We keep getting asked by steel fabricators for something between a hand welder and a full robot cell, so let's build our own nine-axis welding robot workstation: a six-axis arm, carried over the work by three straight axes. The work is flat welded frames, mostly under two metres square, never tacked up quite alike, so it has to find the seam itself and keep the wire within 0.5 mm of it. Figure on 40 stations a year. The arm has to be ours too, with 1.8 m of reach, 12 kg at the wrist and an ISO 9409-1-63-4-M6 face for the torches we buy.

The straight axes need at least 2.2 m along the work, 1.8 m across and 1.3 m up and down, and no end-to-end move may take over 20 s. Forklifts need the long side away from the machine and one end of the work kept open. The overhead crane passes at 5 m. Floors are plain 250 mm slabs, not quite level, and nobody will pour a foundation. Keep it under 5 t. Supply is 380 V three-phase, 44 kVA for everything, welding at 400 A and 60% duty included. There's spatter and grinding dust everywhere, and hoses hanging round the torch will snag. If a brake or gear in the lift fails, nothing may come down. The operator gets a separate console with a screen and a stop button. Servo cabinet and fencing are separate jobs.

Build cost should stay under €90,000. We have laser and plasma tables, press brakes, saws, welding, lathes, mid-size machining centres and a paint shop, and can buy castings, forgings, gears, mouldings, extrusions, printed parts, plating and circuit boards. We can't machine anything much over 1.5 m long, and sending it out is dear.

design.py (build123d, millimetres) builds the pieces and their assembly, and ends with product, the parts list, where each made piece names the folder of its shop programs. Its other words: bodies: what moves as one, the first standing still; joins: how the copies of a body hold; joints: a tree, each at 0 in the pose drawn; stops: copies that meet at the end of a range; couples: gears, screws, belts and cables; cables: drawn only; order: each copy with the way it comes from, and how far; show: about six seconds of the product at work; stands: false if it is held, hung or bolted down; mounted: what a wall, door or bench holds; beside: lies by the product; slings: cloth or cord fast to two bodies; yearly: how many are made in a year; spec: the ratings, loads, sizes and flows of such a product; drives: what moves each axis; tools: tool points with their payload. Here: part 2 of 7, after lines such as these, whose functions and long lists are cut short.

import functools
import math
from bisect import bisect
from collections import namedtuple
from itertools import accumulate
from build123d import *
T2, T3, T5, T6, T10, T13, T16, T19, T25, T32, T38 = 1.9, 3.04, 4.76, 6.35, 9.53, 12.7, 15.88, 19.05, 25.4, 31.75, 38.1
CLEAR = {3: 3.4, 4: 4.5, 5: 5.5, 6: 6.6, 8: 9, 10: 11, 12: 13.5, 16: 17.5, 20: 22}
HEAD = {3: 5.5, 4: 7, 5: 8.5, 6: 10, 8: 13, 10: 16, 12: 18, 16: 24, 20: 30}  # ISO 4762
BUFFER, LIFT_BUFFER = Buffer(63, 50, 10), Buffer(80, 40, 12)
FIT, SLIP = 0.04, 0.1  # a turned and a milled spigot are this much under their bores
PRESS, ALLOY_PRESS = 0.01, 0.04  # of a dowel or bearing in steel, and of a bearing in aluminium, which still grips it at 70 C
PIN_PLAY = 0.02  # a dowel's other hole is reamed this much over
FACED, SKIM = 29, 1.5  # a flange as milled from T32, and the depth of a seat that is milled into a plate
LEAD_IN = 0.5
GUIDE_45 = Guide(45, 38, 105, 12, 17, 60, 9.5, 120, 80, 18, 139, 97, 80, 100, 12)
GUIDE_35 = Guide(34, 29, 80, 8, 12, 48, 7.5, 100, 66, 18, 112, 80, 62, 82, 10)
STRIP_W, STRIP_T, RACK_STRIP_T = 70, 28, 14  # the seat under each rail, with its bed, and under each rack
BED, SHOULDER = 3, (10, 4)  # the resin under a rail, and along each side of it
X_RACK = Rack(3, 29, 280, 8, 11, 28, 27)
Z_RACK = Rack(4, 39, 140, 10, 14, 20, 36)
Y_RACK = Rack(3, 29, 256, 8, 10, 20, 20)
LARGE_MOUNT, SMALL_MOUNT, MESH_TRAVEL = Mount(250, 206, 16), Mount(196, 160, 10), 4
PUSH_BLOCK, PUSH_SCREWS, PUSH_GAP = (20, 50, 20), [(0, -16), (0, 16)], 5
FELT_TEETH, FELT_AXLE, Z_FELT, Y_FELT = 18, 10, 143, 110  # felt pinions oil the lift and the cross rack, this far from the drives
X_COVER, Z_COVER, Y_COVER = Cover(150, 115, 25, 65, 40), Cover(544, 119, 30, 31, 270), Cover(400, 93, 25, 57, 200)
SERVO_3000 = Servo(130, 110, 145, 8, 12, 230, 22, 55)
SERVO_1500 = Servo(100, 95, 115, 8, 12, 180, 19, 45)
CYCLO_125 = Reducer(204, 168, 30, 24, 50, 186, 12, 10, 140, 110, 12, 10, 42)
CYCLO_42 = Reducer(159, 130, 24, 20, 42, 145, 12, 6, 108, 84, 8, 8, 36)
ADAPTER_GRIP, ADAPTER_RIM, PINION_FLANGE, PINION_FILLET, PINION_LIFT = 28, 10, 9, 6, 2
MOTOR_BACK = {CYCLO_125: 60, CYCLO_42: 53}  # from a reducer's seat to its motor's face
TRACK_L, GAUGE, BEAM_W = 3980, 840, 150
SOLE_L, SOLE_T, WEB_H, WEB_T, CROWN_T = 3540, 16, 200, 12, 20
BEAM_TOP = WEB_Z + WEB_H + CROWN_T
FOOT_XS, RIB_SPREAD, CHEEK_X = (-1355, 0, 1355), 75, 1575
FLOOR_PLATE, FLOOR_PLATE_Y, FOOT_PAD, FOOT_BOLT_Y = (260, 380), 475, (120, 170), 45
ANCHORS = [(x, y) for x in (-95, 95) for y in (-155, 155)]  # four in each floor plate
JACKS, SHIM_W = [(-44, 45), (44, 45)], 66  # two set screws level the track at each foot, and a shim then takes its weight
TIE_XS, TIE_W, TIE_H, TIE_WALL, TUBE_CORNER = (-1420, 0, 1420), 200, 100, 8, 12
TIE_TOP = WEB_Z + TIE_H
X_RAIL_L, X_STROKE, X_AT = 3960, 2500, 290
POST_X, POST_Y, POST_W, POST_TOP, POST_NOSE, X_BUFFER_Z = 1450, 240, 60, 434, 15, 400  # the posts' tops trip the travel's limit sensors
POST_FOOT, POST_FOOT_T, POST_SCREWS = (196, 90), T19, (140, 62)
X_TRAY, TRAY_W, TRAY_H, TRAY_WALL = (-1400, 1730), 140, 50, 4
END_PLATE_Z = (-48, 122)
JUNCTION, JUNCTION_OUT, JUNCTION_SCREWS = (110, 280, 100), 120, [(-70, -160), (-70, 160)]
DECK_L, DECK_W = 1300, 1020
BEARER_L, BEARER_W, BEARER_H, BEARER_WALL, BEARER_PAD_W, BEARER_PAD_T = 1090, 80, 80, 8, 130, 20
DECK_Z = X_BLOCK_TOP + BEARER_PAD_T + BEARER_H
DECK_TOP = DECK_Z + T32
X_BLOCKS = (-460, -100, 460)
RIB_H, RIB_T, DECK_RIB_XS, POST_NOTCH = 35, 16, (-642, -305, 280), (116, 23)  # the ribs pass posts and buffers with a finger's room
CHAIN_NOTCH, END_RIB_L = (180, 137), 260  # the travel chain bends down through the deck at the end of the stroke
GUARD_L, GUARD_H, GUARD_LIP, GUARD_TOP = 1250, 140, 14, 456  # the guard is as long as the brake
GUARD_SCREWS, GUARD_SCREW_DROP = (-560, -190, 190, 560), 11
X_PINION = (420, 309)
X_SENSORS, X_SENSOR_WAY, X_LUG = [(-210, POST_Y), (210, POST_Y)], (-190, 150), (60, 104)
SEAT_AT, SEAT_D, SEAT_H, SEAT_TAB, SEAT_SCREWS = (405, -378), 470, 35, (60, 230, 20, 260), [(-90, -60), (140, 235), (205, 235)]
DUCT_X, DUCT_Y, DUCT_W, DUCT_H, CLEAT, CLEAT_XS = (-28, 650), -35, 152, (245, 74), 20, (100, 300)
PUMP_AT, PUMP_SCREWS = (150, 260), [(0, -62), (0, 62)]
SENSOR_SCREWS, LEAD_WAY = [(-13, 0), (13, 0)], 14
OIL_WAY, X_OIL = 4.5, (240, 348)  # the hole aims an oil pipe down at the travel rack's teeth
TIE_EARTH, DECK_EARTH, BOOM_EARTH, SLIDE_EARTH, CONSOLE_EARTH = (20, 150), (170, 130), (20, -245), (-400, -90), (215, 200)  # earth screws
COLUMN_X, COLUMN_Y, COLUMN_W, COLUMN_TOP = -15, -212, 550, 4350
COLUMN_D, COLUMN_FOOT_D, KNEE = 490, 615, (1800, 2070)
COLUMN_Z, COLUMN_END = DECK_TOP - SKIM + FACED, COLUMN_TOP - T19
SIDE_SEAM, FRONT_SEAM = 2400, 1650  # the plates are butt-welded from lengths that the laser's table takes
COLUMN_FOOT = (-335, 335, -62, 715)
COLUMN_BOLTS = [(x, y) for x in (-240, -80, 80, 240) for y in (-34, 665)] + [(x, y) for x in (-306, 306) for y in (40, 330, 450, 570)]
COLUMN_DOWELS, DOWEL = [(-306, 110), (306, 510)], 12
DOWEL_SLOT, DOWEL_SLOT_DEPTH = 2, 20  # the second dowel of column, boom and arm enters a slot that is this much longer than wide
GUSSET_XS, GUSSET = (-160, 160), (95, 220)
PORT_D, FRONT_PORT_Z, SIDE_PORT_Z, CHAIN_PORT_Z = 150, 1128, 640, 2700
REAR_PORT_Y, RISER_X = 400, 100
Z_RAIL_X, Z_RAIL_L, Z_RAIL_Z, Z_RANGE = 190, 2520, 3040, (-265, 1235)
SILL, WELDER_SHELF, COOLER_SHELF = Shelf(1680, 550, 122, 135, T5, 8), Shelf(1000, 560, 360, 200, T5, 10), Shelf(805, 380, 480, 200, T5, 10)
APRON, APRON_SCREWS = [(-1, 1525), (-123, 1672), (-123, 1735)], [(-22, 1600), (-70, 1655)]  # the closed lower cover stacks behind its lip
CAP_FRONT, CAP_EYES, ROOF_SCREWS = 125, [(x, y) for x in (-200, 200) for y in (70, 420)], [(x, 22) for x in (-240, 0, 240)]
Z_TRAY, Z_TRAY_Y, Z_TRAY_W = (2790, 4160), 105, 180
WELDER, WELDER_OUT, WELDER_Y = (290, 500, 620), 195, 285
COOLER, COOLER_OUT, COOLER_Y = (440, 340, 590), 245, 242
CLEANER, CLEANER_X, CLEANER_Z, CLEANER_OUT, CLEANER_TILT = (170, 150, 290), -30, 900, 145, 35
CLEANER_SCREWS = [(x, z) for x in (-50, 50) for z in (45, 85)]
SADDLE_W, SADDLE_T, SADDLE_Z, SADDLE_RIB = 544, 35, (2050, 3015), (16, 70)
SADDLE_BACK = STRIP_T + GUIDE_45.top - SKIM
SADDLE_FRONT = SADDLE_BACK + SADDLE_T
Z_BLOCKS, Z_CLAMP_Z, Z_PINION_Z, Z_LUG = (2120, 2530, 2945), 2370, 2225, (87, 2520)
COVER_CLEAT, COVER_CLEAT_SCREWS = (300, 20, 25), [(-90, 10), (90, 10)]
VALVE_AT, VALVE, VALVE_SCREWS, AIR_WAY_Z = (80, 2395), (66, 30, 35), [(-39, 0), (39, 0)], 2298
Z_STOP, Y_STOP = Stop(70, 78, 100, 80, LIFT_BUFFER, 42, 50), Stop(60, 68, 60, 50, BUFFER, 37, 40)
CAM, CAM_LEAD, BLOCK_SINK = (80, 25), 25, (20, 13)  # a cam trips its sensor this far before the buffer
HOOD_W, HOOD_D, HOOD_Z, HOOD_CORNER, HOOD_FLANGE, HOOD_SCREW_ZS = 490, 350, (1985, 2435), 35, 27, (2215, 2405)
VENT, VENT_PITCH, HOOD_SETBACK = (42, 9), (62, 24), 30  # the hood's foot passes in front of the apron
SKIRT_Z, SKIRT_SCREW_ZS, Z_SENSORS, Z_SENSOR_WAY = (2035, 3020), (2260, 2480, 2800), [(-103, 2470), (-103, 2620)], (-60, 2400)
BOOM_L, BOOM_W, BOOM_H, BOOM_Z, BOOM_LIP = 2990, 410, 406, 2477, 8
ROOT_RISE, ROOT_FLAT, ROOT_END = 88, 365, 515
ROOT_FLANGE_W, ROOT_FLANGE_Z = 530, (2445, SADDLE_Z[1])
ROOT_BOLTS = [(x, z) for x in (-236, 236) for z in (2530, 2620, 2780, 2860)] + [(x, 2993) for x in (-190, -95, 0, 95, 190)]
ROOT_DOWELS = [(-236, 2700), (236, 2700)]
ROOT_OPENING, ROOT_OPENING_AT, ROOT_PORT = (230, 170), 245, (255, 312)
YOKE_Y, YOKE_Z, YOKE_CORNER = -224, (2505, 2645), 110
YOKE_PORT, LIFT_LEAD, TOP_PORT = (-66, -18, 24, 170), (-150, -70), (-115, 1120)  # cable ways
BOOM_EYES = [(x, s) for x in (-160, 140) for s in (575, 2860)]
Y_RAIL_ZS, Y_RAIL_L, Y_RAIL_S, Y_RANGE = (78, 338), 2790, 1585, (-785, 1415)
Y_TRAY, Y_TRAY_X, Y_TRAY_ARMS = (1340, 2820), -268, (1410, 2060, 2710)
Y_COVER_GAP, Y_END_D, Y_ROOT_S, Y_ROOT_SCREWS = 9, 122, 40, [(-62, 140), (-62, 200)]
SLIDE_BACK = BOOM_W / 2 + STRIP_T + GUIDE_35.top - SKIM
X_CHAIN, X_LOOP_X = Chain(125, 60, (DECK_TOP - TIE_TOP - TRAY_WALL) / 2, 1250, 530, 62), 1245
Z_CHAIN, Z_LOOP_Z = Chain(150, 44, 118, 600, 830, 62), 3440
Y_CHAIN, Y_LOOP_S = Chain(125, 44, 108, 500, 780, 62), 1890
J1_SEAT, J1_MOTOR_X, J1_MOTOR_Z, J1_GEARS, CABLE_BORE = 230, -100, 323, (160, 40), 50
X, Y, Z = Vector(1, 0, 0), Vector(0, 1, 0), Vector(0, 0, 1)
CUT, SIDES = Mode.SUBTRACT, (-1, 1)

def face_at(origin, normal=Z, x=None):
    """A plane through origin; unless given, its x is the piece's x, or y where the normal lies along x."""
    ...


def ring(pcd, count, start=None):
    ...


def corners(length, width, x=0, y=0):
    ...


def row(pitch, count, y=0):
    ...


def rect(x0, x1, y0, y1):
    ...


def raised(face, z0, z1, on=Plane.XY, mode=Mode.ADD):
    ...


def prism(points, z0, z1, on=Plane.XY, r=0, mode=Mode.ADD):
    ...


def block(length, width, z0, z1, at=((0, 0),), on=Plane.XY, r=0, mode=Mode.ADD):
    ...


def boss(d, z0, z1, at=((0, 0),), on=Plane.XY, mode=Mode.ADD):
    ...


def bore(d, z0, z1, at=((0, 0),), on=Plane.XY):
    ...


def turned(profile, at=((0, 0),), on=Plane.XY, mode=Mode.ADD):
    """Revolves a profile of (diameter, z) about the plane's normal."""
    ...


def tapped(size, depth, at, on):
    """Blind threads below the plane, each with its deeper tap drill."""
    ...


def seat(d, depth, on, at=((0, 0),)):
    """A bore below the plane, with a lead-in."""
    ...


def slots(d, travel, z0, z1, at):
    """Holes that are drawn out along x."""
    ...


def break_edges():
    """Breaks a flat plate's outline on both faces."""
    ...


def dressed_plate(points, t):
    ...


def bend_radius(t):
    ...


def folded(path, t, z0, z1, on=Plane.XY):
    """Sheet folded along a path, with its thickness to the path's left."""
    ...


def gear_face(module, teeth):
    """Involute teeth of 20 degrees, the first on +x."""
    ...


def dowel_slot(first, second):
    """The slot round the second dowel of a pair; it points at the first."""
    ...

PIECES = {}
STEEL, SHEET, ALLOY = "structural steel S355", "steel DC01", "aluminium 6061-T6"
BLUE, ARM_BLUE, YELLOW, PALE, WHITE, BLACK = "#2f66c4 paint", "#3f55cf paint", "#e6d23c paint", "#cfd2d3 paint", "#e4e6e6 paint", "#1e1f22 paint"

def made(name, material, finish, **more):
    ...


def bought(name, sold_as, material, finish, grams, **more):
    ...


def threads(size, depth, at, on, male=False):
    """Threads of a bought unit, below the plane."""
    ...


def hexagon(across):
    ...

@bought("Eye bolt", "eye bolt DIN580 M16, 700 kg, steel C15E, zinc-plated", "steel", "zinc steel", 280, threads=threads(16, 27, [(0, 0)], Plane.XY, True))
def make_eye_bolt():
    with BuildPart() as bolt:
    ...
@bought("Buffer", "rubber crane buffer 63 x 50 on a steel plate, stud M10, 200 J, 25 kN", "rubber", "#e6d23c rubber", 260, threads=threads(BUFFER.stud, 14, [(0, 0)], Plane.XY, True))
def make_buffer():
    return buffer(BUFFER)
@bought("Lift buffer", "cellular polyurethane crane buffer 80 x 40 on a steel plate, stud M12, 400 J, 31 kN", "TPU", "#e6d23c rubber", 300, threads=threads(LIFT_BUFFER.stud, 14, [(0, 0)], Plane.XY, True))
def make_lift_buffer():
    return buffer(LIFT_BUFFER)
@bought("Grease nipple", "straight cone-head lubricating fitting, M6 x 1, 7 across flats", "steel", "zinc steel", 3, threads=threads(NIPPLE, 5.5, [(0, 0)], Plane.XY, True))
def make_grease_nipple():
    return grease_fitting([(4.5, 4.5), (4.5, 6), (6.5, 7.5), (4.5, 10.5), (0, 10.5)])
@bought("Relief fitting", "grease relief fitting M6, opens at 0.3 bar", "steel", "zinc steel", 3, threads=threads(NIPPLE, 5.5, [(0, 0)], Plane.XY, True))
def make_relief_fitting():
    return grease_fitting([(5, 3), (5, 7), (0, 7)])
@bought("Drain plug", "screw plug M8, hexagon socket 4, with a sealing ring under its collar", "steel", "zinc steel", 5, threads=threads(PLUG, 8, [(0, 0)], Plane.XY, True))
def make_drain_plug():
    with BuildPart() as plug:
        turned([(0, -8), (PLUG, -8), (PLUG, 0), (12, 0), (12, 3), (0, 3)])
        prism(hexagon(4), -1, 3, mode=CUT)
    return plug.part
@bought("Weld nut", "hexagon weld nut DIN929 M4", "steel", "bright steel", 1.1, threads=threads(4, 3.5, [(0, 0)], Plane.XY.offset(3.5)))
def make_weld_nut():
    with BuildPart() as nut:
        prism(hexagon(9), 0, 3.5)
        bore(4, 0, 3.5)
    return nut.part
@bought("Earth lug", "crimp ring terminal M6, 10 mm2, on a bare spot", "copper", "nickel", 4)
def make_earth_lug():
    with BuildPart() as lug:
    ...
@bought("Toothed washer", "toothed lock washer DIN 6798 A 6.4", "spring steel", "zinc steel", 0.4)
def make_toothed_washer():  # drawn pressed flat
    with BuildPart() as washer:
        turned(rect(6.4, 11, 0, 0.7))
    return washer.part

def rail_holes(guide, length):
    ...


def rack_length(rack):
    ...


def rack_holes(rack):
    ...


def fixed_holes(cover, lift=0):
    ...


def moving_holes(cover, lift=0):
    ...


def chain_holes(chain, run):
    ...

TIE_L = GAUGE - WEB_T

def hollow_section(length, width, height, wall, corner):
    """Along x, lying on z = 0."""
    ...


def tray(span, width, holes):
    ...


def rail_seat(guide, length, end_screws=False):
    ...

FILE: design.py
def rail_bed(guide, length):
    # No mill here takes the long weldments: face and shoulders are cast in resin against a waxed straight-edge, which a laser has set parallel to its fellow
    with BuildPart() as bed:
        block(length, guide.width + 2 * SHOULDER[0], -BED, SHOULDER[1])
        block(length, guide.width, 0, SHOULDER[1], mode=CUT)
        bore(CLEAR[guide.screw], -BED, 0, rail_holes(guide, length))
    return bed.part


def rack_seat(rack):
    with BuildPart() as strip:
        block(round(rack_length(rack), -1), rack.side - 4, -RACK_STRIP_T, 0, [(0, -rack.side / 2)])
        bore(rack.screw, -RACK_STRIP_T, 0, rack_holes(rack))
    return strip.part


@made("Floor plate", STEEL, "#a9acac paint")
def make_floor_plate():
    with BuildPart() as plate:
        block(*FLOOR_PLATE, 0, T16, r=8)
        bore(CLEAR[20], 0, T16, ANCHORS)
    return plate.part


@made("Foot pad", STEEL, "#a9acac paint")
def make_foot_pad():
    with BuildPart() as pad:
        block(*FOOT_PAD, 0, T25, r=8)
        bore(20, 0, T25, [(0, FOOT_BOLT_Y)])
    return pad.part


@made("Foot shim", STEEL, "zinc steel")
def make_foot_shim():  # cut in several thicknesses and picked to fill the gap at each foot; drawn for a level floor
    with BuildPart() as shim:
        block(SHIM_W, BEAM_W, 0, T6, r=4)
        block(CLEAR[20] + 2, BEAM_W, 0, T6, [(0, FOOT_BOLT_Y + BEAM_W / 2 - 14)], r=8, mode=CUT)
    return shim.part


@bought("Anchor", "chemical anchor stud M20", "steel", "zinc steel", 110, threads=threads(20, 45, [(0, 0)], Plane.XY.offset(45), True))
def make_anchor():  # drawn without the 170 that lie in the concrete
    with BuildPart() as stud:
        turned([(0, 0), (20, 0), (20, 44), (18, 45), (0, 45)])
    return stud.part


PIECES["Anchor nut"] = {"bought": "ISO4032 M20"}


def make_anchor_nut():
    with BuildPart() as nut:
        prism(hexagon(30), 0, 18)
        turned([(20, 0), (30, 0), (35, 2), (35, 16), (30, 18), (20, 18)], mode=Mode.INTERSECT)
    return nut.part


@made("Beam sole", STEEL, BLUE)
def make_beam_sole():
    with BuildPart() as bar:
        block(SOLE_L, BEAM_W, 0, SOLE_T)
        bore(CLEAR[20], 0, SOLE_T, [(x, FOOT_BOLT_Y) for x in FOOT_XS])
        bore(16, 0, SOLE_T, [(x + u, v) for x in FOOT_XS for u, v in JACKS])
    return bar.part


@made("Beam web", STEEL, BLUE)
def make_beam_web():
    with BuildPart() as bar:
        prism([(-SOLE_L / 2, 0), (SOLE_L / 2, 0), (SOLE_L / 2 + WEB_H, WEB_H), (-SOLE_L / 2 - WEB_H, WEB_H)], -WEB_T / 2, WEB_T / 2, Plane.XZ)
    return bar.part


@made("Beam crown", STEEL, BLUE)
def make_beam_crown():
    with BuildPart() as bar:
        block(TRACK_L, BEAM_W, -CROWN_T, 0)
        for side in SIDES:
            tapped(8, 16, row(100, 2), face_at((side * TRACK_L / 2, 0, -CROWN_T / 2), X * side))
    return bar.part


@made("Travel rack seat", STEEL, BLUE)
def make_travel_rack_seat():
    return rack_seat(X_RACK)


@made("Beam rib", STEEL, BLUE)
def make_beam_rib():
    with BuildPart() as rib:
        w, snipe = (BEAM_W - WEB_T) / 2, 12
        prism([(snipe, 0), (w, 0), (w, WEB_H), (snipe, WEB_H), (0, WEB_H - snipe), (0, snipe)], -T10 / 2, T10 / 2)
    return rib.part


@made("Beam cheek", STEEL, BLUE)
def make_beam_cheek():
    with BuildPart() as cheek:
        w = SOLE_L / 2 - CHEEK_X
        prism([(0, 0), (w, 0), (w + WEB_H, WEB_H), (0, WEB_H)], -T6 / 2, T6 / 2)
    return cheek.part


@made("Beam slope", STEEL, BLUE)
def make_beam_slope():
    with BuildPart() as plate:
        prism(rect(0, int(WEB_H * math.sqrt(2)), -BEAM_W / 2, BEAM_W / 2), -T6, 0)
    return plate.part


@made("Travel rail seat", STEEL, BLUE)
def make_travel_rail_seat():
    return rail_seat(GUIDE_45, X_RAIL_L)


@made("End tie", STEEL, BLUE)
def make_end_tie():
    with BuildPart() as tie:
        hollow_section(TIE_L, TIE_W, TIE_H, TIE_WALL, TUBE_CORNER)
        bore(10, TIE_H - TIE_WALL, TIE_H, [(y, -x) for x, y in corners(*POST_SCREWS, 0, POST_Y) + corners(*POST_SCREWS, 0, -POST_Y)])
        bore(8, TIE_H - TIE_WALL, TIE_H, [(y, -x) for x, y in JUNCTION_SCREWS])
        bore(6, TIE_H - TIE_WALL, TIE_H, [(TIE_EARTH[1], -TIE_EARTH[0])])
    return tie.part


@made("Middle tie", STEEL, BLUE)
def make_middle_tie():
    with BuildPart() as tie:
        hollow_section(TIE_L, TIE_W, TIE_H, TIE_WALL, TUBE_CORNER)
        bore(6, TIE_H - TIE_WALL, TIE_H, [(y, -x) for x, y in shifted(chain_holes(X_CHAIN, X_CHAIN.fixed), (X_LOOP_X, DUCT_Y))])
    return tie.part


@made("Travel chain tray", STEEL, "#77797a paint")
def make_travel_chain_tray():
    return tray([x - X_LOOP_X for x in X_TRAY], TRAY_W, chain_holes(X_CHAIN, X_CHAIN.fixed))


@made("Track end plate", STEEL, BLACK)
def make_track_end_plate():
    with BuildPart() as plate:
        prism(rect(-BEAM_W / 2, BEAM_W / 2, *END_PLATE_Z), 0, T6, r=4)
        bore(CLEAR[8], 0, T6, row(100, 2, -CROWN_T / 2))
        bore(CLEAR[5], 0, T6, fixed_holes(X_COVER, 1))
    return plate.part


@made("Stop post", STEEL, YELLOW)
def make_stop_post():
    h = POST_TOP - TIE_TOP - POST_FOOT_T
    with BuildPart() as post:
        prism([(0, 0), (POST_W, 0), (POST_W, h), (-POST_NOSE, h), (-POST_NOSE, h - 66), (0, h - 76)], -T32 / 2, T32 / 2)
        fillet(post.edges().filter_by(Axis.Z).sort_by_distance((POST_W, h, 0))[0], 55)
        tapped(BUFFER.stud, 17, [(0, 0)], face_at((-POST_NOSE, h - POST_TOP + X_BUFFER_Z, 0), -X))
    return post.part


@made("Stop post foot", STEEL, BLUE)
def make_stop_post_foot():
    with BuildPart() as foot:
        block(*POST_FOOT, 0, POST_FOOT_T, r=5)
        bore(CLEAR[10], 0, POST_FOOT_T, corners(*POST_SCREWS))
    return foot.part


@bought("Connector box", "junction box with heavy-duty connectors 400 V 63 A, a 500 A welding socket, and gas and air couplings, IP65", "aluminium", "#e3dc8c paint", 2400)
def make_connector_box():
    with BuildPart() as box:
        block(*JUNCTION[:2], 0, JUNCTION[2], [(-JUNCTION_OUT, 0)], r=8)
        block(30, JUNCTION[1] + 66, 0, 5, [(JUNCTION_SCREWS[0][0], 0)], r=5)
        bore(CLEAR[8], 0, 5, JUNCTION_SCREWS)
        block(JUNCTION[0] + 40, X_CHAIN.width, 6, X_CHAIN.height, [(-JUNCTION_OUT, DUCT_Y)], r=6)
        block(JUNCTION[0] + 40, 70, 12, 52, [(-JUNCTION_OUT, 70)], r=6)
    return box.part


# ================================================================ Carriage
RIB_L = GAUGE - BEARER_W
X_LUG_L = 2 * (POST_X - POST_NOSE - BUFFER.height) - X_STROKE
DUCT_L = DUCT_X[1] - DUCT_X[0]
DUCT_SLOPE = math.degrees(math.atan2(DUCT_H[0] - DUCT_H[1], DUCT_X[1] - DUCT_X[0]))


def shifted(points, *offsets):
    return [(x + u, y + v) for u, v in offsets for x, y in points]


def mount_holes(unit, mount, t, on):
    """The way for a drive's output, and the threads for its plate and its push block; the rack lies toward the plane's -x."""
    bore(unit.out + 2 * MESH_TRAVEL, -t, 0, on=on)
    bore(mount.screw, -t, 0, corners(mount.spread, mount.spread), on)
    bore(8, -t, 0, shifted(PUSH_SCREWS, (push_block_x(mount), 0)), on)


def push_block_x(mount):
    return mount.side / 2 + PUSH_GAP + PUSH_BLOCK[0] / 2


COLUMN_ON_DECK, X_MOUNT = (COLUMN_X - X_AT, COLUMN_Y), face_at((*X_PINION, T32 - SKIM), Z, -Y)
DECK_DOWELS = shifted(COLUMN_DOWELS, COLUMN_ON_DECK)
DECK_FIELDS = [(-DECK_L / 2 - 30, COLUMN_ON_DECK[0] + COLUMN_FOOT[1] + 10, COLUMN_Y + COLUMN_FOOT[2] - 10, DECK_W / 2 + 30),
               (X_PINION[0] - 135, X_PINION[0] + 135, X_PINION[1] - 160, DECK_W / 2 + 30)]  # milled under the column and the drive


@made("Deck", STEEL, BLUE)
def make_deck():
    with BuildPart() as deck:
        block(DECK_L, DECK_W, 0, T32, r=10)
        block(2 * CHAIN_NOTCH[0], CHAIN_NOTCH[1], 0, T32, [(DECK_L / 2, DUCT_Y)], r=5, mode=CUT)
        break_edges()
        for field in DECK_FIELDS:
            prism(rect(*field), T32 - SKIM, T32, r=25, mode=CUT)
        mount_holes(CYCLO_125, LARGE_MOUNT, T32, X_MOUNT)
        bore(LEAD_WAY, 0, T32, [X_SENSOR_WAY])
        bore(OIL_WAY, 0, T32, [X_OIL])
        bore(20, 0, T32, shifted(COLUMN_BOLTS, COLUMN_ON_DECK))
        bore(DOWEL + PIN_PLAY, 0, T32, DECK_DOWELS[:1])
        raised(dowel_slot(*DECK_DOWELS), T32 - SKIM - DOWEL_SLOT_DEPTH, T32, mode=CUT)
        tapped(6, 14, [DECK_EARTH] + shifted(SEAT_SCREWS, SEAT_AT) + shifted(PUMP_SCREWS, PUMP_AT) + shifted(chain_holes(X_CHAIN, X_CHAIN.moving), (X_LOOP_X - X_AT, DUCT_Y)), Plane.XY.offset(T32))
        tapped(4, 12, [(x, -y) for x, y in shifted(SENSOR_SCREWS, *X_SENSORS)], face_at((0, 0, 0), -Z))
    return deck.part


@made("Bearer", STEEL, BLUE)
def make_bearer():
    with BuildPart() as tube:
        hollow_section(BEARER_L - 2 * T6, BEARER_W, BEARER_H, BEARER_WALL, TUBE_CORNER)
    return tube.part


@made("Bearer cap", STEEL, BLUE)
def make_bearer_cap():
    with BuildPart() as cap:
        block(BEARER_W - BEARER_WALL, BEARER_H - BEARER_WALL, -T6, 0, [(0, BEARER_H / 2)], r=8)
        bore(5, -T6, 0, moving_holes(X_COVER, BEAM_TOP + 1 - DECK_Z + BEARER_H))
    return cap.part


@made("Bearer pad", STEEL, BLUE)
def make_bearer_pad():
    with BuildPart() as pad:
        block(BEARER_L, BEARER_PAD_W, 0, BEARER_PAD_T)
        bore(10, 0, BEARER_PAD_T, [p for x in X_BLOCKS for p in corners(GUIDE_45.along, GUIDE_45.across, x)])
    return pad.part


def deck_rib(length, notches):
    with BuildPart() as rib:
        prism(rect(-length / 2, length / 2, -RIB_H, 0), -T16 / 2, T16 / 2)
        block(POST_NOTCH[0], 2 * POST_NOTCH[1], -T16, T16, [(x, -RIB_H) for x in notches], r=10, mode=CUT)
    return rib.part


@made("Deck rib", STEEL, BLUE)
def make_deck_rib():
    return deck_rib(RIB_L, (-POST_Y, POST_Y))


@made("Deck end rib", STEEL, BLUE)
def make_deck_end_rib():
    return deck_rib(END_RIB_L, (0,))


@made("Deck edge", STEEL, BLUE)
def make_deck_edge():
    with BuildPart() as edge:
        block(DECK_L - 20, RIB_T, -RIB_H, 0, [(0, -RIB_T / 2)])
        bore(6, 0, RIB_T, [(x, GUARD_TOP - GUARD_SCREW_DROP - DECK_Z) for x in GUARD_SCREWS], Plane.XZ)
    return edge.part


@made("Travel lug", STEEL, BLUE)
def make_travel_lug():
    with BuildPart() as lug:
        block(X_LUG_L, X_LUG[0], -X_LUG[1], 0)
    return lug.part


@made("Carriage guard", SHEET, YELLOW)
def make_carriage_guard():
    with BuildPart() as guard:
        folded([(0, 0), (0, -GUARD_H), (-GUARD_LIP, -GUARD_H)], T2, -GUARD_L / 2, GUARD_L / 2, Plane.YZ)
        bore(CLEAR[6], -T2, 0, [(x, -GUARD_SCREW_DROP) for x in GUARD_SCREWS], Plane.XZ)
    return guard.part


@made("Drum seat", STEEL, WHITE)
def make_drum_seat():
    with BuildPart() as disc:
        boss(SEAT_D, 0, T5)
        prism(rect(*SEAT_TAB), 0, T5, r=8)
        bore(CLEAR[6], 0, T5, SEAT_SCREWS)
    return disc.part


@made("Drum seat rim", SHEET, WHITE)
def make_drum_seat_rim():
    with BuildPart() as rim:
        boss(SEAT_D, 0, SEAT_H)
        bore(SEAT_D - 2 * T3, 0, SEAT_H)
    return rim.part


@made("Duct side", SHEET, PALE)
def make_duct_side():
    with BuildPart() as side:
        prism([(0, FACED), (62, FACED), (62, 0), (DUCT_L, 0), (DUCT_L, DUCT_H[1]), (0, DUCT_H[0])], -T2 / 2, T2 / 2)
        bore(CLEAR[6], -T2, T2, [(x - DUCT_X[0], CLEAT / 2) for x in CLEAT_XS])
    return side.part


@made("Duct roof", SHEET, PALE)
def make_duct_roof():  # welded between the sides, as the duct is too deep for the brake
    with BuildPart() as roof:
        prism(rect(1, math.hypot(DUCT_L, DUCT_H[0] - DUCT_H[1]), T2 - DUCT_W / 2, DUCT_W / 2 - T2), -T2, 0)
    return roof.part


@made("Duct cleat", STEEL, BLUE)
def make_duct_cleat():
    with BuildPart() as cleat:
        block(DUCT_W - 2 * T2, CLEAT, 0, CLEAT)
        for side in SIDES:
            tapped(6, 12, [(0, 0)], face_at((side * (DUCT_W / 2 - T2), 0, CLEAT / 2), X * side))
    return cleat.part


@bought("Lubricator", "electric lubrication pump 24 V 20 W, 1 litre of oil, with three metering outlets", "aluminium", "black plastic", 2500)
def make_lubricator():
    with BuildPart() as pump:
        block(90, 144, 0, 5, r=6)
        block(90, 100, 5, 50, r=6)
        turned([(0, 50), (84, 50), (84, 118), (90, 118), (90, 130), (0, 130)])
        bore(CLEAR[6], 0, 5, PUMP_SCREWS)
    return pump.part


@bought("Limit sensor", "inductive proximity sensor 40 x 26 x 30, 24 V, 12 mm range", "PBT", "#e07820 plastic", 60)
def make_limit_sensor():
    with BuildPart() as sensor:
        block(40, 26, 0, 30, r=2)
        with Locations(*[(x, y, 30) for x, y in SENSOR_SCREWS]):
            CounterBoreHole(CLEAR[4] / 2, 4, 8)
    return sensor.part


# ================================================================ Drives of the linear axes
def motor_adapter(unit, servo):
    back, d = -MOTOR_BACK[unit], unit.od + 2 * ADAPTER_RIM
    with BuildPart() as adapter:
        turned([(unit.pilot + 1, 0), (d - 2, 0), (d, -1), (d, back + 3), (d - 6, back), (servo.pilot + 1, back), (servo.pilot, back + LEAD_IN), (servo.pilot, -unit.back - 1),
                (unit.pilot, -unit.back - 1), (unit.pilot, -LEAD_IN)])
        bore(CLEAR[unit.screw], back, 0, ring(unit.pcd, unit.count))
        bore(HEAD[unit.screw] + 1, back, -ADAPTER_GRIP, ring(unit.pcd, unit.count))
        tapped(servo.screw, 16, ring(servo.pcd, 4), face_at((0, 0, back), -Z))
    return adapter.part


def pinion_length(unit, height):
    """From the reducer's output to just above the rack's seat, which lies 'height' under the reducer's flange."""
    return height - (unit.face - unit.flange) - PINION_LIFT

def pinion_profile(unit, rack, height):
    end, m = pinion_length(unit, height), rack.module
    shank, tip, spigot = m * (rack.pinion - 2.5) - 12, m * (rack.pinion + 2), unit.bore - FIT
    return [(0, -4), (spigot - 1, -4), (spigot, -3.5), (spigot, 0), (unit.out - 4, 0), (unit.out - 4, PINION_FLANGE), (shank, PINION_FLANGE),
            (shank, end - rack.face), (tip, end - rack.face), (tip, end), (0, end)]


def pinion(unit, rack, height):
    profile = pinion_profile(unit, rack, height)
    with BuildPart() as gear:
        turned([*profile[:-3], (0, profile[-3][1])])
        root = gear.edges().filter_by(GeomType.CIRCLE).filter_by_position(Axis.Z, PINION_FLANGE - 0.5, PINION_FLANGE + 0.5).sort_by(SortBy.RADIUS)[0]
        fillet(root, PINION_FILLET)  # the shank bends here at every turn
        raised(gear_face(rack.module, rack.pinion), profile[-3][1], profile[-1][1])
        bore(CLEAR[unit.out_screw], 0, PINION_FLANGE, ring(unit.out_pcd, unit.out_count))
    return gear.part


X_DRIVE = (CYCLO_125, X_RACK, DECK_TOP - SKIM + T16 - BEAM_TOP - RACK_STRIP_T)
Z_DRIVE = (CYCLO_125, Z_RACK, SADDLE_FRONT + T16 - RACK_STRIP_T)
Y_DRIVE = (CYCLO_42, Y_RACK, SLIDE_BACK - BOOM_W / 2 + T19 + T16 - RACK_STRIP_T)


def drive_plate(unit, mount):
    with BuildPart() as plate:
        block(mount.side, mount.side, 0, T16, r=12)
        seat(unit.pilot, T16, Plane.XY.offset(T16))
        bore(unit.screw, 0, T16, ring(unit.pcd, unit.count))
        slots(CLEAR[mount.screw] + 0.3, MESH_TRAVEL, 0, T16, corners(mount.spread, mount.spread))
    return plate.part


@made("Large drive plate", STEEL, BLACK)
def make_large_drive_plate():
    return drive_plate(CYCLO_125, LARGE_MOUNT)


@made("Small drive plate", STEEL, BLACK)
def make_small_drive_plate():
    return drive_plate(CYCLO_42, SMALL_MOUNT)


@made("Push block", STEEL, BLACK)
def make_push_block():  # its screw sets the backlash and bears the teeth's parting force
    with BuildPart() as push:
        block(*PUSH_BLOCK[:2], 0, PUSH_BLOCK[2])
        bore(CLEAR[8], 0, PUSH_BLOCK[2], PUSH_SCREWS)
        bore(8, -PUSH_BLOCK[0], PUSH_BLOCK[0], [(0, PUSH_BLOCK[2] / 2)], Plane.YZ)
    return push.part


def felt_span(rack, gap):
    """From the plate that carries it to both faces of a felt pinion, whose rack's seat stands on a wall 'gap' away."""
    return gap - RACK_STRIP_T - rack.side, gap - RACK_STRIP_T - PINION_LIFT


def felt_pinion(rack, gap):
    with BuildPart() as wheel:
        raised(gear_face(rack.module, FELT_TEETH), *felt_span(rack, gap))
        bore(12.1, *felt_span(rack, gap))
    return wheel.part


def felt_axle(rack, gap, plate):
    near, far = felt_span(rack, gap)
    with BuildPart() as axle:
        turned([(4, -plate), (FELT_AXLE, -plate), (FELT_AXLE, 0), (12, 0), (12, far + 0.1), (20, far + 0.1), (20, far + 3), (0, far + 3), (0, far - 8), (4, far - 8)])
        prism(hexagon(17), 0, near - 0.1)
        bore(4, 0, near)
        bore(2, 0, 7, [(0, (near + far) / 2)], Plane.YZ)  # lets the oil into the felt
    return axle.part


Y_GAP = SLIDE_BACK - BOOM_W / 2
LIFT_FELT, CROSS_FELT = (f"felt lubrication pinion module {rack.module}, {FELT_TEETH} teeth, on its hollow axle M10" for rack in (Z_RACK, Y_RACK))


@bought("Lift felt pinion", LIFT_FELT, "felt", "#d8d2c0 fabric", 50)
def make_lift_felt_pinion():
    return felt_pinion(Z_RACK, SADDLE_BACK)


@bought("Lift felt axle", LIFT_FELT, "steel", "zinc steel", 120, threads=threads(FELT_AXLE, SADDLE_T, [(0, 0)], Plane.XY, True))
def make_lift_felt_axle():
    return felt_axle(Z_RACK, SADDLE_BACK, SADDLE_T)


@bought("Cross felt pinion", CROSS_FELT, "felt", "#d8d2c0 fabric", 20)
def make_cross_felt_pinion():
    return felt_pinion(Y_RACK, Y_GAP)


@bought("Cross felt axle", CROSS_FELT, "steel", "zinc steel", 100, threads=threads(FELT_AXLE, T19, [(0, 0)], Plane.XY, True))
def make_cross_felt_axle():
    return felt_axle(Y_RACK, Y_GAP, T19)


@made("Travel motor adapter", "aluminium 6061-T6", BLACK)
def make_travel_motor_adapter():
    return motor_adapter(CYCLO_125, SERVO_1500)


@made("Travel pinion", "alloy steel 42CrMo4", "blackened steel")
def make_travel_pinion():
    return pinion(*X_DRIVE)


@made("Lift motor adapter", "aluminium 6061-T6", BLACK)
def make_lift_motor_adapter():
    return motor_adapter(CYCLO_125, SERVO_3000)


@made("Lift pinion", "alloy steel 42CrMo4", "blackened steel")
def make_lift_pinion():
    return pinion(*Z_DRIVE)


@made("Cross motor adapter", "aluminium 6061-T6", BLACK)
def make_cross_motor_adapter():
    return motor_adapter(CYCLO_42, SERVO_1500)


@made("Cross pinion", "alloy steel 42CrMo4", "blackened steel")
def make_cross_pinion():
    return pinion(*Y_DRIVE)


# ================================================================ Column
INNER_W = COLUMN_W - 2 * T13
KNEE_ANGLE = math.atan2(COLUMN_FOOT_D - COLUMN_D, KNEE[1] - KNEE[0])
KNEE_SETBACK = T13 * math.tan(KNEE_ANGLE / 2)
Z_COVER_HOLES = [(x, -y) for x, y in fixed_holes(Z_COVER, 1)]


def shelf_screws(shelf, at=0):
    return corners(shelf.width - 140, shelf.drop / 2, at, -shelf.drop / 2 - 15)


def case_feet(size):
    return corners(size[0] - 70, size[1] - 130)


def wall_shelf(shelf, size, holes):
    """Its leg lies on the wall y = 0, its top on z = 0, and it stands out toward -y."""
    with BuildPart() as angle:
        folded([(0, -shelf.drop), (0, 0), (-shelf.out, 0)], shelf.t, -shelf.width / 2, shelf.width / 2, Plane.YZ)
        bore(CLEAR[shelf.screw], 0, shelf.t, shelf_screws(shelf), Plane.XZ)
        bore(size, -shelf.t, 0, holes)
    return angle.part


def gusset(width, height, t):
    with BuildPart() as plate:
        prism([(12, 0), (width, 0), (width, 12), (12, height), (0, height), (0, 12)], -t / 2, t / 2)
    return plate.part


def lower_side(shelf, y, port):
    with BuildPart() as plate:
        dressed_plate([(0, COLUMN_Z), (COLUMN_FOOT_D, COLUMN_Z), (COLUMN_FOOT_D, KNEE[0]), (COLUMN_D, KNEE[1]), (COLUMN_D, SIDE_SEAM), (0, SIDE_SEAM)], T13)
        bore(shelf.screw, 0, T13, shifted(shelf_screws(shelf), (y, shelf.top)))
        if port:
            bore(PORT_D, 0, T13, [(DUCT_Y - COLUMN_Y, SIDE_PORT_Z), (REAR_PORT_Y, SIDE_PORT_Z)])
    return plate.part


@made("Column foot", STEEL, BLUE)
def make_column_foot():
    with BuildPart() as foot:
        prism(rect(*COLUMN_FOOT), 0, FACED, r=12)
        break_edges()
        prism(rect(-200, 200, 80, COLUMN_FOOT_D - 80), 0, FACED, r=60, mode=CUT)
        bore(CLEAR[20], 0, FACED, COLUMN_BOLTS)
        bore(DOWEL - PRESS, 0, FACED, COLUMN_DOWELS)
    return foot.part


@made("Column lower right side", STEEL, BLUE)
def make_column_lower_right_side():
    return lower_side(WELDER_SHELF, WELDER_Y, True)


@made("Column lower left side", STEEL, BLUE)
def make_column_lower_left_side():
    return lower_side(COOLER_SHELF, COOLER_Y, False)


@made("Column upper right side", STEEL, BLUE)
def make_column_upper_right_side():
    with BuildPart() as plate:
        dressed_plate(rect(0, COLUMN_D, SIDE_SEAM, COLUMN_END), T13)
        bore(PORT_D, 0, T13, [(Z_TRAY_Y, CHAIN_PORT_Z)])
        bore(6, 0, T13, [(y, z) for z, y in shifted(chain_holes(Z_CHAIN, Z_CHAIN.fixed), (Z_LOOP_Z, Z_TRAY_Y))])
    return plate.part


@made("Column upper left side", STEEL, BLUE)
def make_column_upper_left_side():
    with BuildPart() as plate:
        dressed_plate(rect(0, COLUMN_D, SIDE_SEAM, COLUMN_END), T13)
    return plate.part


@made("Column lower front", STEEL, BLUE)
def make_column_lower_front():
    with BuildPart() as plate:
        prism(rect(-INNER_W / 2, INNER_W / 2, COLUMN_Z, FRONT_SEAM), 0, T13)
        bore(PORT_D, 0, T13, [(CLEANER_X, FRONT_PORT_Z)])
        bore(8, 0, T13, shifted(CLEANER_SCREWS, (CLEANER_X, CLEANER_Z)) + shifted(shelf_screws(SILL), (0, SILL.top)))
    return plate.part


@made("Column upper front", STEEL, BLUE)
def make_column_upper_front():
    with BuildPart() as plate:
        prism(rect(-INNER_W / 2, INNER_W / 2, FRONT_SEAM, COLUMN_END), 0, T13)
    return plate.part


@made("Column lower back", STEEL, BLUE)
def make_column_lower_back():
    with BuildPart() as plate:
        prism(rect(-INNER_W / 2, INNER_W / 2, COLUMN_Z, KNEE[0] - KNEE_SETBACK), 0, T13)
    return plate.part


@made("Column knee", STEEL, BLUE)
def make_column_knee():
    with BuildPart() as plate:
        prism(rect(-INNER_W / 2, INNER_W / 2, KNEE_SETBACK, (KNEE[1] - KNEE[0]) / math.cos(KNEE_ANGLE)), 0, T13)
    return plate.part


@made("Column upper back", STEEL, BLUE)
def make_column_upper_back():
    with BuildPart() as plate:
        prism(rect(-INNER_W / 2, INNER_W / 2, KNEE[1], COLUMN_END), 0, T13)
    return plate.part


@made("Column diaphragm", STEEL, BLUE)
def make_column_diaphragm():
    with BuildPart() as plate:
        prism(rect(-INNER_W / 2, INNER_W / 2, T13, COLUMN_D - T13), 0, T10)
        chamfer(plate.edges().filter_by(Axis.Z), 20)
        block(360, 320, 0, T10, [(0, COLUMN_D / 2)], r=60, mode=CUT)
    return plate.part


@made("Column cap", STEEL, BLUE)
def make_column_cap():
    with BuildPart() as cap:
        prism(rect(-COLUMN_W / 2, COLUMN_W / 2, 0, COLUMN_D), 0, T19)
        bore(16, 0, T19, CAP_EYES)
        bore(6, 0, T19, ROOF_SCREWS)
    return cap.part


@made("Cover roof", STEEL, BLUE)
def make_cover_roof():
    with BuildPart() as roof:
        prism(rect(-COLUMN_W / 2, COLUMN_W / 2, -CAP_FRONT, 2 * ROOF_SCREWS[0][1]), 0, T5, r=4)
        bore(CLEAR[6], 0, T5, ROOF_SCREWS)
        bore(CLEAR[5], 0, T5, Z_COVER_HOLES)
    return roof.part


@made("Column gusset", STEEL, BLUE)
def make_column_gusset():
    return gusset(*GUSSET, T13)


@made("Lift rail seat", STEEL, BLUE)
def make_lift_rail_seat():
    return rail_seat(GUIDE_45, Z_RAIL_L)


@made("Lift rack seat", STEEL, BLUE)
def make_lift_rack_seat():
    return rack_seat(Z_RACK)


def stop_block(stop):
    with BuildPart() as bar:
        block(stop.block, stop.width, 0, stop.height, [(-stop.block / 2, 0)])
        tapped(stop.buffer.stud, 17, [(0, stop.axis)], Plane.YZ)
    return bar.part


def plain_bar(length, width, height):
    with BuildPart() as bar:
        block(length, width, 0, height)
    return bar.part


@made("Lift stop block", STEEL, BLUE)
def make_lift_stop_block():
    return stop_block(Z_STOP)


@made("Lift lug", STEEL, BLUE)
def make_lift_lug():
    return plain_bar(Z_STOP.lug, Z_STOP.width, Z_STOP.height)


@made("Lift limit cam", STEEL, BLUE)
def make_lift_limit_cam():
    return plain_bar(*CAM, Z_STOP.cam)


@made("Cross stop block", STEEL, BLUE)
def make_cross_stop_block():
    return stop_block(Y_STOP)


@made("Cross lug", STEEL, BLUE)
def make_cross_lug():
    return plain_bar(Y_STOP.lug, Y_STOP.width, Y_STOP.height)


@made("Cross limit cam", STEEL, BLUE)
def make_cross_limit_cam():
    return plain_bar(*CAM, Y_STOP.cam)


@made("Lift chain tray", STEEL, BLACK)
def make_lift_chain_tray():
    return tray([z - Z_LOOP_Z for z in Z_TRAY], Z_TRAY_W, chain_holes(Z_CHAIN, Z_CHAIN.fixed))


@made("Cover sill", STEEL, PALE)
def make_cover_sill():
    return wall_shelf(SILL, CLEAR[5], Z_COVER_HOLES)


@made("Sill gusset", STEEL, PALE)
def make_sill_gusset():
    with BuildPart() as plate:
        add(gusset(SILL.out - 20, SILL.drop - 10, T5))
        bore(5, -T5, T5, [(-y - SILL.t, SILL.top - SILL.t - z) for y, z in APRON_SCREWS])
    return plate.part


@made("Sill apron", SHEET, PALE)
def make_sill_apron():
    with BuildPart() as apron:
        folded(APRON, T2, -SILL.width / 2, SILL.width / 2, Plane.YZ)
    return apron.part


@made("Apron cheek", SHEET, PALE)
def make_apron_cheek():
    (y0, z0), (y1, z1), (_, z2) = APRON
    with BuildPart() as cheek:
        prism([(y0, z0 - 2 * T2), (y1 - T2, z1 - 1), (y1 - T2, z2), (y0, z2)], 0, T2)
        bore(CLEAR[5], 0, T2, APRON_SCREWS)
    return cheek.part


@made("Welder shelf", STEEL, BLACK)
def make_welder_shelf():
    return wall_shelf(WELDER_SHELF, CLEAR[8], [(y, x - WELDER_OUT) for x, y in case_feet(WELDER)])


@made("Cooler shelf", STEEL, BLACK)
def make_cooler_shelf():
    return wall_shelf(COOLER_SHELF, CLEAR[8], [(y, x - COOLER_OUT) for x, y in case_feet(COOLER)])


@made("Shelf gusset", STEEL, BLACK)
def make_shelf_gusset():
    return gusset(WELDER_SHELF.out - 60, WELDER_SHELF.drop - 10, T5)


WELDER_NAME = "pulse MIG/MAG power source 500 A, 3 x 380 V, 31 kVA"
UNDERSIDE, WELDER_FRONT = face_at((0, 0, 0), -Z), Plane.XZ.offset(WELDER[1] / 2 - 35)


@bought("Welder", WELDER_NAME, "steel", "#3b3f9e paint", 47000, threads=threads(8, 16, case_feet(WELDER), UNDERSIDE))
def make_welder():
    w, d, h = WELDER
    with BuildPart() as case:
        block(w, d - 70, 0, h)
        fillet(case.edges().filter_by(Axis.Y).group_by(Axis.Z)[-1], 22)
        for x in (-w / 2, w / 2 - 3):
            block(48, 7, x, x + 3, [(y, z) for y in (-165, -105) for z in (*range(50, 170, 22), *range(260, 520, 22))], Plane.YZ, mode=CUT)  # louvres
            block(d, 3, x, x + 3, [(0, 205)], Plane.YZ, mode=CUT)  # seam of the side panels
        boss(10, -w / 2 - 2, w / 2 + 2, [(y, z) for y in (-202, 202) for z in (25, 185, 230, 400, 575)] + [(0, 25), (0, 230)], Plane.YZ)  # heads of their screws
        bore(8, 0, 16, case_feet(WELDER))
    return case.part


@bought("Welder end", WELDER_NAME, "ABS", "black plastic", 2300)
def make_welder_end():
    w, _, h = WELDER
    with BuildPart() as end:
        block(w, h, 0, 35, [(0, h / 2)], WELDER_FRONT, 22)
        block(w - 30, 110, 4, 31, [(0, h)], WELDER_FRONT, 45)  # handle
        block(w - 90, 32, 0, 35, [(0, h + 16)], WELDER_FRONT, 15, CUT)
        block(w - 70, 8, 30, 35, [(0, z) for z in range(230, 400, 20)], WELDER_FRONT, mode=CUT)
        boss(40, 35, 52, row(75, 3, 70), WELDER_FRONT)  # sockets
        block(64, 56, 35, 47, [(0, 150)], WELDER_FRONT, 4)  # flap of the main switch
        block(36, 18, 35, 41, [(0, 415)], WELDER_FRONT, 3)  # data port
    return end.part


@bought("Welder panel", WELDER_NAME, "PC", "#d5d3d6 plastic", 400)
def make_welder_panel():
    with BuildPart() as panel:
        block(WELDER[0] - 60, 150, 35, 39, [(0, WELDER[2] - 105)], WELDER_FRONT, 8)
        boss(28, 39, 55, row(130, 2, WELDER[2] - 145), WELDER_FRONT)
        block(70, 32, 38, 39, row(100, 2, WELDER[2] - 65), WELDER_FRONT, mode=CUT)
    return panel.part


COOLER_NAME = "torch water cooler 230 V 300 W, 8 litres"


@bought("Cooler", COOLER_NAME, "steel", BLACK, 29000, threads=threads(8, 16, case_feet(COOLER), UNDERSIDE))
def make_cooler():
    w, d, h = COOLER
    with BuildPart() as case:
        block(w, d, 0, h, r=10)
        block(126, 52, d / 2, d / 2 + 3, [(-20, h - 55)], Plane.XZ, 16)  # grip
        block(110, 36, d / 2 - 15, d / 2 + 3, [(-20, h - 55)], Plane.XZ, 12, CUT)
        block(d - 100, 8, -w / 2, 3 - w / 2, [(0, z) for z in range(120, 460, 24)], Plane.YZ, mode=CUT)
        boss(22, d / 2, d / 2 + 22, row(60, 2, h - 150), Plane.XZ)  # water couplings
        bore(8, 0, 16, case_feet(COOLER))
    return case.part


@bought("Cooler tank window", COOLER_NAME, "HDPE", "#c4c6c8 plastic", 300)
def make_cooler_tank_window():
    with BuildPart() as window:
        block(140, 200, COOLER[1] / 2, COOLER[1] / 2 + 4, [(-110, 215)], Plane.XZ, 6)
    return window.part


CLEANER_SEAT = Plane(Pos(0, -T6, 0) * Rot(CLEANER_TILT, 0, 0) * Pos(0, -CLEANER_OUT, 0))
CLEANER_NAME = "torch cleaning station 24 V 20 W, pneumatic"


@made("Cleaner bracket", STEEL, "#55585a paint")
def make_cleaner_bracket():
    tip = CLEANER_SEAT.from_local_coords((0, -CLEANER[1] / 2, 0))
    with BuildPart() as bracket:
        folded([(-T6, 110), (-T6, 0), (tip.Y, tip.Z)], T6, -75, 75, Plane.YZ)
        bore(CLEAR[8], 0, T6, CLEANER_SCREWS, Plane.XZ)
        bore(CLEAR[8], -T6, 0, corners(100, 90), CLEANER_SEAT)
    return bracket.part


@bought("Torch cleaner", CLEANER_NAME, "steel", "#55585a paint", 11000, threads=threads(8, 16, corners(100, 90), UNDERSIDE))
def make_torch_cleaner():
    w, d, h = CLEANER
    with BuildPart() as cleaner:
        block(w, d, 0, h, r=6)
        prism([(-d / 2, 20), (-d / 2 - 60, 20), (-d / 2 - 100, 90), (-d / 2, 90)], -65, 65, Plane.YZ)  # spatter tray
        block(120, 60, 45, 90, [(0, -d / 2 - 35)], mode=CUT)
        bore(8, 0, 16, corners(100, 90))
    return cleaner.part


@bought("Cleaner head", CLEANER_NAME, "aluminium", "aluminium", 3000)
def make_cleaner_head():
    w, d, h = CLEANER
    with BuildPart() as head:
        block(w + 50, 70, h - 60, h, [(-25, -d / 2 - 35)], r=4)  # nozzle clamp
        bore(30, h - 40, h, [(20, -d / 2 - 38)])
        boss(46, 110, h - 60, [(20, -d / 2 - 38)])  # reamer's motor
        boss(50, h, h + 170, [(-w / 2 - 20, -d / 2 - 35)])  # signal lamp
        block(50, 44, h, h + 45, [(-35, -d / 2 - 35)], r=4)  # wire cutter
    return head.part


# ================================================================ Saddle and boom
Z_RUNNERS = [(side * Z_RAIL_X, z) for side in SIDES for z in (*Z_BLOCKS, Z_CLAMP_Z)]
Z_BLOCK_SCREWS = shifted(corners(GUIDE_45.across, GUIDE_45.along), *Z_RUNNERS)
AIR_WAYS = [(side * Z_RAIL_X, AIR_WAY_Z) for side in SIDES]
Z_LANES = [(side * Z_RAIL_X - GUIDE_45.block_w / 2 - 2, side * Z_RAIL_X + GUIDE_45.block_w / 2 + 2) for side in SIDES]  # milled for the blocks
Z_MOUNT, Z_FELT_AT = face_at((0, Z_PINION_Z, SADDLE_T)), (Z_RACK.module * (FELT_TEETH - Z_RACK.pinion) / 2, Z_PINION_Z + Z_FELT)
HOOD_SCREWS = [(side * (HOOD_W / 2 + HOOD_FLANGE - 11), z) for side in SIDES for z in HOOD_SCREW_ZS]
ROOT_ANGLE = math.atan2(ROOT_RISE, ROOT_END - ROOT_FLAT)
ROOT_SETBACK = T10 * math.tan(ROOT_ANGLE / 2)
BOOM_HALF = BOOM_W / 2 + BOOM_LIP


@made("Saddle", STEEL, BLUE)
def make_saddle():
    front = Plane.XY.offset(SADDLE_T)
    with BuildPart() as saddle:
        prism(rect(-SADDLE_W / 2, SADDLE_W / 2, *SADDLE_Z), 0, SADDLE_T)
        for lane in Z_LANES:
            prism(rect(*lane, *SADDLE_Z), 0, SKIM, mode=CUT)
        mount_holes(CYCLO_125, LARGE_MOUNT, SADDLE_T, Z_MOUNT)
        with Locations(*[(x, z, SADDLE_T) for x, z in Z_BLOCK_SCREWS]):
            CounterBoreHole(CLEAR[12] / 2, BLOCK_SINK[0] / 2, BLOCK_SINK[1])
        bore(20, 0, SADDLE_T, ROOT_BOLTS)
        bore(DOWEL + PIN_PLAY, 0, SADDLE_T, ROOT_DOWELS[:1])
        raised(dowel_slot(*ROOT_DOWELS), -DOWEL_SLOT_DEPTH, 0, front, CUT)
        bore(LEAD_WAY, 0, SADDLE_T, [Z_SENSOR_WAY, *AIR_WAYS])
        bore(FELT_AXLE, 0, SADDLE_T, [Z_FELT_AT])
        tapped(4, 10, shifted(VALVE_SCREWS, VALVE_AT), front)
        tapped(6, 12, HOOD_SCREWS + shifted(COVER_CLEAT_SCREWS, (0, SADDLE_Z[0])), front)
        tapped(4, 12, [(x, -z - u) for x, z in Z_SENSORS for u, _ in SENSOR_SCREWS], UNDERSIDE)
        for side in SIDES:
            tapped(6, 12, [(z, 0) for z in SKIRT_SCREW_ZS], face_at((side * SADDLE_W / 2, 0, SADDLE_T / 2), X * side))
    return saddle.part


@made("Saddle rib", STEEL, BLUE)
def make_saddle_rib():  # leads the boom's moment down to the lowest blocks
    return plain_bar(SADDLE_Z[1] - SADDLE_Z[0], *SADDLE_RIB)


@made("Cover cleat", STEEL, BLUE)
def make_cover_cleat():
    length, height, out = COVER_CLEAT
    with BuildPart() as cleat:
        block(length, height, 0, out, [(0, height / 2)])
        bore(CLEAR[6], 0, out, COVER_CLEAT_SCREWS)
        bore(5, -height, 0, moving_holes(Z_COVER, 1 - SADDLE_FRONT), Plane.XZ)
    return cleat.part


@bought("Clamp valve", "pneumatic solenoid valve 3/2, G1/8, 24 V 3 W, vents without current, with push-in fittings", "aluminium", "aluminium", 190)
def make_clamp_valve():
    with BuildPart() as valve:
        block(VALVE[0] + 24, VALVE[1], 0, 4, r=3)
        block(*VALVE[:2], 0, VALVE[2], r=3)
        bore(CLEAR[4], 0, 4, VALVE_SCREWS)
    return valve.part


@made("Saddle skirt", SHEET, PALE)
def make_saddle_skirt():
    with BuildPart() as skirt:
        prism(rect(-SADDLE_FRONT, -8, *SKIRT_Z), 0, T2, r=3)
        bore(CLEAR[6], 0, T2, [(SADDLE_T / 2 - SADDLE_FRONT, z) for z in SKIRT_SCREW_ZS])
    return skirt.part


def hood_plan(inset):
    w, d, c = HOOD_W / 2 - inset, HOOD_D - inset, HOOD_CORNER - 0.6 * inset
    return [(-w, 0), (-w, c - d), (c - w, -d), (w - c, -d), (w, c - d), (w, 0)]


def vents(columns, x):
    middle = sum(HOOD_Z) / 2
    return [(x + u + VENT_PITCH[0] * (k % 2 - 0.5) / 2, middle + v) for k, (v, _) in enumerate(row(VENT_PITCH[1], 13)) for u, _ in row(VENT_PITCH[0], columns)]


@made("Lift hood", SHEET, PALE)
def make_lift_hood():
    edge = HOOD_W / 2 + HOOD_FLANGE
    with BuildPart() as hood:
        folded([(-edge, -T2), (-HOOD_W / 2, -T2), *hood_plan(0)[1:-1], (HOOD_W / 2, -T2), (edge, -T2)], T2, *HOOD_Z)
        prism(rect(-edge, edge, -HOOD_SETBACK, 0), HOOD_Z[0], SADDLE_Z[0], mode=CUT)
        block(*VENT, HOOD_D - T2, HOOD_D, vents(5, 0), Plane.XZ, 4, CUT)
        block(*VENT, -HOOD_W / 2, HOOD_W / 2, vents(3, (HOOD_CORNER - HOOD_D) / 2), Plane.YZ, 4, CUT)
        bore(CLEAR[6], 0, T2, HOOD_SCREWS, Plane.XZ)
    return hood.part


@made("Hood lid", SHEET, PALE)
def make_hood_lid():
    with BuildPart() as lid:
        prism([(x, min(y, -HOOD_SETBACK)) for x, y in hood_plan(T2)], 0, T2, r=bend_radius(T2))
        block(CABLE_BORE, 250, 0, T2, [(LIFT_LEAD[0], 0)], r=12, mode=CUT)  # cable notch
    return lid.part


@made("Boom flange", STEEL, BLUE)
def make_boom_flange():
    with BuildPart() as flange:
        prism(rect(-ROOT_FLANGE_W / 2, ROOT_FLANGE_W / 2, *ROOT_FLANGE_Z), 0, FACED, r=8)
        bore(CLEAR[20], 0, FACED, ROOT_BOLTS)
        bore(DOWEL - PRESS, 0, FACED, ROOT_DOWELS)
        tapped(5, 10, moving_holes(Z_COVER, 1 - SADDLE_FRONT), face_at((0, ROOT_FLANGE_Z[1], 0), Y, -X))
    return flange.part


@made("Boom side", STEEL, BLUE)
def make_boom_side():
    top = BOOM_H - T10
    with BuildPart() as side:
        prism([(0, T10), (0, top + ROOT_RISE), (-ROOT_FLAT, top + ROOT_RISE), (-ROOT_END, top), (-BOOM_L, top), (-BOOM_L, T10)], 0, T10)
        bore(PORT_D, 0, T10, [(-ROOT_PORT[0], ROOT_PORT[1])])
        prism(rect(*YOKE_PORT), 0, T10, r=15, mode=CUT)
        bore(8, 0, T10, shifted(YOKE_SCREWS, (SADDLE_FRONT + FACED, -BOOM_Z)))
    return side.part


@made("Boom rail side", STEEL, BLUE)
def make_boom_rail_side():
    top = BOOM_H - T10
    with BuildPart() as side:
        prism([(0, T10), (0, top + ROOT_RISE), (-ROOT_FLAT, top + ROOT_RISE), (-ROOT_END, top), (-BOOM_L, top), (-BOOM_L, T10)], 0, T10)
        bore(6, 0, T10, Y_ROOT_SCREWS)
    return side.part


@made("Boom bottom", STEEL, BLUE)
def make_boom_bottom():
    with BuildPart() as plate:
        dressed_plate(rect(-BOOM_HALF, BOOM_HALF, -BOOM_L, 0), T10)
        bore(CABLE_BORE, 0, T10, [LIFT_LEAD])
        bore(6, 0, T10, [BOOM_EARTH])
    return plate.part


@made("Boom top", STEEL, BLUE)
def make_boom_top():
    with BuildPart() as plate:
        dressed_plate(rect(-BOOM_HALF, BOOM_HALF, -BOOM_L, -ROOT_END - ROOT_SETBACK), T10)
        bore(CLEAR[20], 0, T10, [(x, -s) for x, s in BOOM_EYES])
        bore(PORT_D, 0, T10, [(TOP_PORT[0], -TOP_PORT[1])])
    return plate.part


@made("Boom ramp", STEEL, BLUE)
def make_boom_ramp():
    with BuildPart() as plate:
        prism(rect(-BOOM_HALF, BOOM_HALF, ROOT_SETBACK, ROOT_RISE / math.sin(ROOT_ANGLE)), 0, T10)
    return plate.part


@made("Boom root top", STEEL, BLUE)
def make_boom_root_top():
    with BuildPart() as plate:
        prism(rect(-BOOM_HALF, BOOM_HALF, -ROOT_FLAT, 0), 0, T10)
        block(*ROOT_OPENING, 0, T10, [(20, -ROOT_OPENING_AT)], r=15, mode=CUT)
    return plate.part


@made("Boom tip", STEEL, BLUE)
def make_boom_tip():
    with BuildPart() as plate:
        prism(rect(-BOOM_W / 2, BOOM_HALF, 0, BOOM_H), 0, T10)
    return plate.part


@made("Boom diaphragm", STEEL, BLUE)
def make_boom_diaphragm():
    with BuildPart() as plate:
        block(BOOM_W - 2 * T10, BOOM_H - 2 * T10, 0, T10)
        chamfer(plate.edges().filter_by(Axis.Z), 20)
        block(260, 260, 0, T10, r=60, mode=CUT)
    return plate.part


@made("Eye pad", STEEL, BLUE)
def make_eye_pad():
    with BuildPart() as pad:
        block(70, 90, 0, T19, r=10)
        bore(16, 0, T19)
    return pad.part


@made("Cross rail seat", STEEL, BLUE)
def make_cross_rail_seat():
    return rail_seat(GUIDE_35, Y_RAIL_L, True)


@made("Cross rack seat", STEEL, BLUE)
def make_cross_rack_seat():
    return rack_seat(Y_RACK)


@made("Tray arm", STEEL, BLUE)
def make_tray_arm():
    with BuildPart() as arm:
        prism(rect(-TRAY_W / 2, TRAY_W / 2 + 50, -30, 30), 0, T6, r=4)
        bore(6, 0, T6, [(across, 0) for _, across in chain_holes(Y_CHAIN, Y_CHAIN.fixed)])
    return arm.part


@made("Cross chain tray", STEEL, "#3c3e42 paint")
def make_cross_chain_tray():
    return tray([s - Y_LOOP_S for s in Y_TRAY], TRAY_W, chain_holes(Y_CHAIN, Y_CHAIN.fixed))


Y_COVER_HOLES = [(-out, BOOM_H / 2 + z) for z, out in fixed_holes(Y_COVER, Y_COVER_GAP)]
Y_END_SCREWS = [(-STRIP_T / 2, z) for z in Y_RAIL_ZS]


@made("Cross end plate", STEEL, "#3c3e42 paint")
def make_cross_end_plate():
    with BuildPart() as plate:
        prism([(-Y_END_D, 0), (-Y_COVER_GAP, 0), (-Y_COVER_GAP, 20), (-1, 20), (-1, BOOM_H - 20), (-Y_COVER_GAP, BOOM_H - 20), (-Y_COVER_GAP, BOOM_H), (-Y_END_D, BOOM_H)], 0, T6)
        bore(CLEAR[8], 0, T6, Y_END_SCREWS)
        bore(CLEAR[5], 0, T6, Y_COVER_HOLES)
    return plate.part

@made("Cross root plate", STEEL, "#3c3e42 paint")
def make_cross_root_plate():
    with BuildPart() as plate:
        folded([(-Y_END_D, -Y_ROOT_S), (-T3, -Y_ROOT_S), (-T3, -Y_ROOT_S - 34)], T3, 80, BOOM_H - 80)
        bore(CLEAR[5], Y_ROOT_S - T3, Y_ROOT_S, Y_COVER_HOLES, Plane.XZ)
        bore(CLEAR[6], -T3, 0, Y_ROOT_SCREWS, Plane.YZ)
    return plate.part


Z_CHAIN_OUT = COLUMN_W / 2 + TRAY_WALL + 2 * Z_CHAIN.radius + Z_CHAIN.height
YOKE_SCREWS = [(YOKE_Y - 42, z) for z in (YOKE_Z[0] + 25, YOKE_Z[1] - 25)]


@made("Lift chain yoke", STEEL, PALE)
def make_lift_chain_yoke():
    near, far = BOOM_W / 2 + T6, Z_CHAIN_OUT + T6
    with BuildPart() as yoke:
        folded([(near, YOKE_Y - 62), (near, YOKE_Y), (far - YOKE_CORNER, YOKE_Y), (far, YOKE_Y + YOKE_CORNER), (far, Z_TRAY_Y + Z_TRAY_W / 2)], T6, *YOKE_Z)
        bore(CLEAR[8], near - T6, near, YOKE_SCREWS, Plane.YZ)
        bore(6, far - T6, far, [(Z_TRAY_Y + y, Z_LOOP_Z + z) for z, y in chain_holes(Z_CHAIN, Z_CHAIN.moving)], Plane.YZ)
    return yoke.part
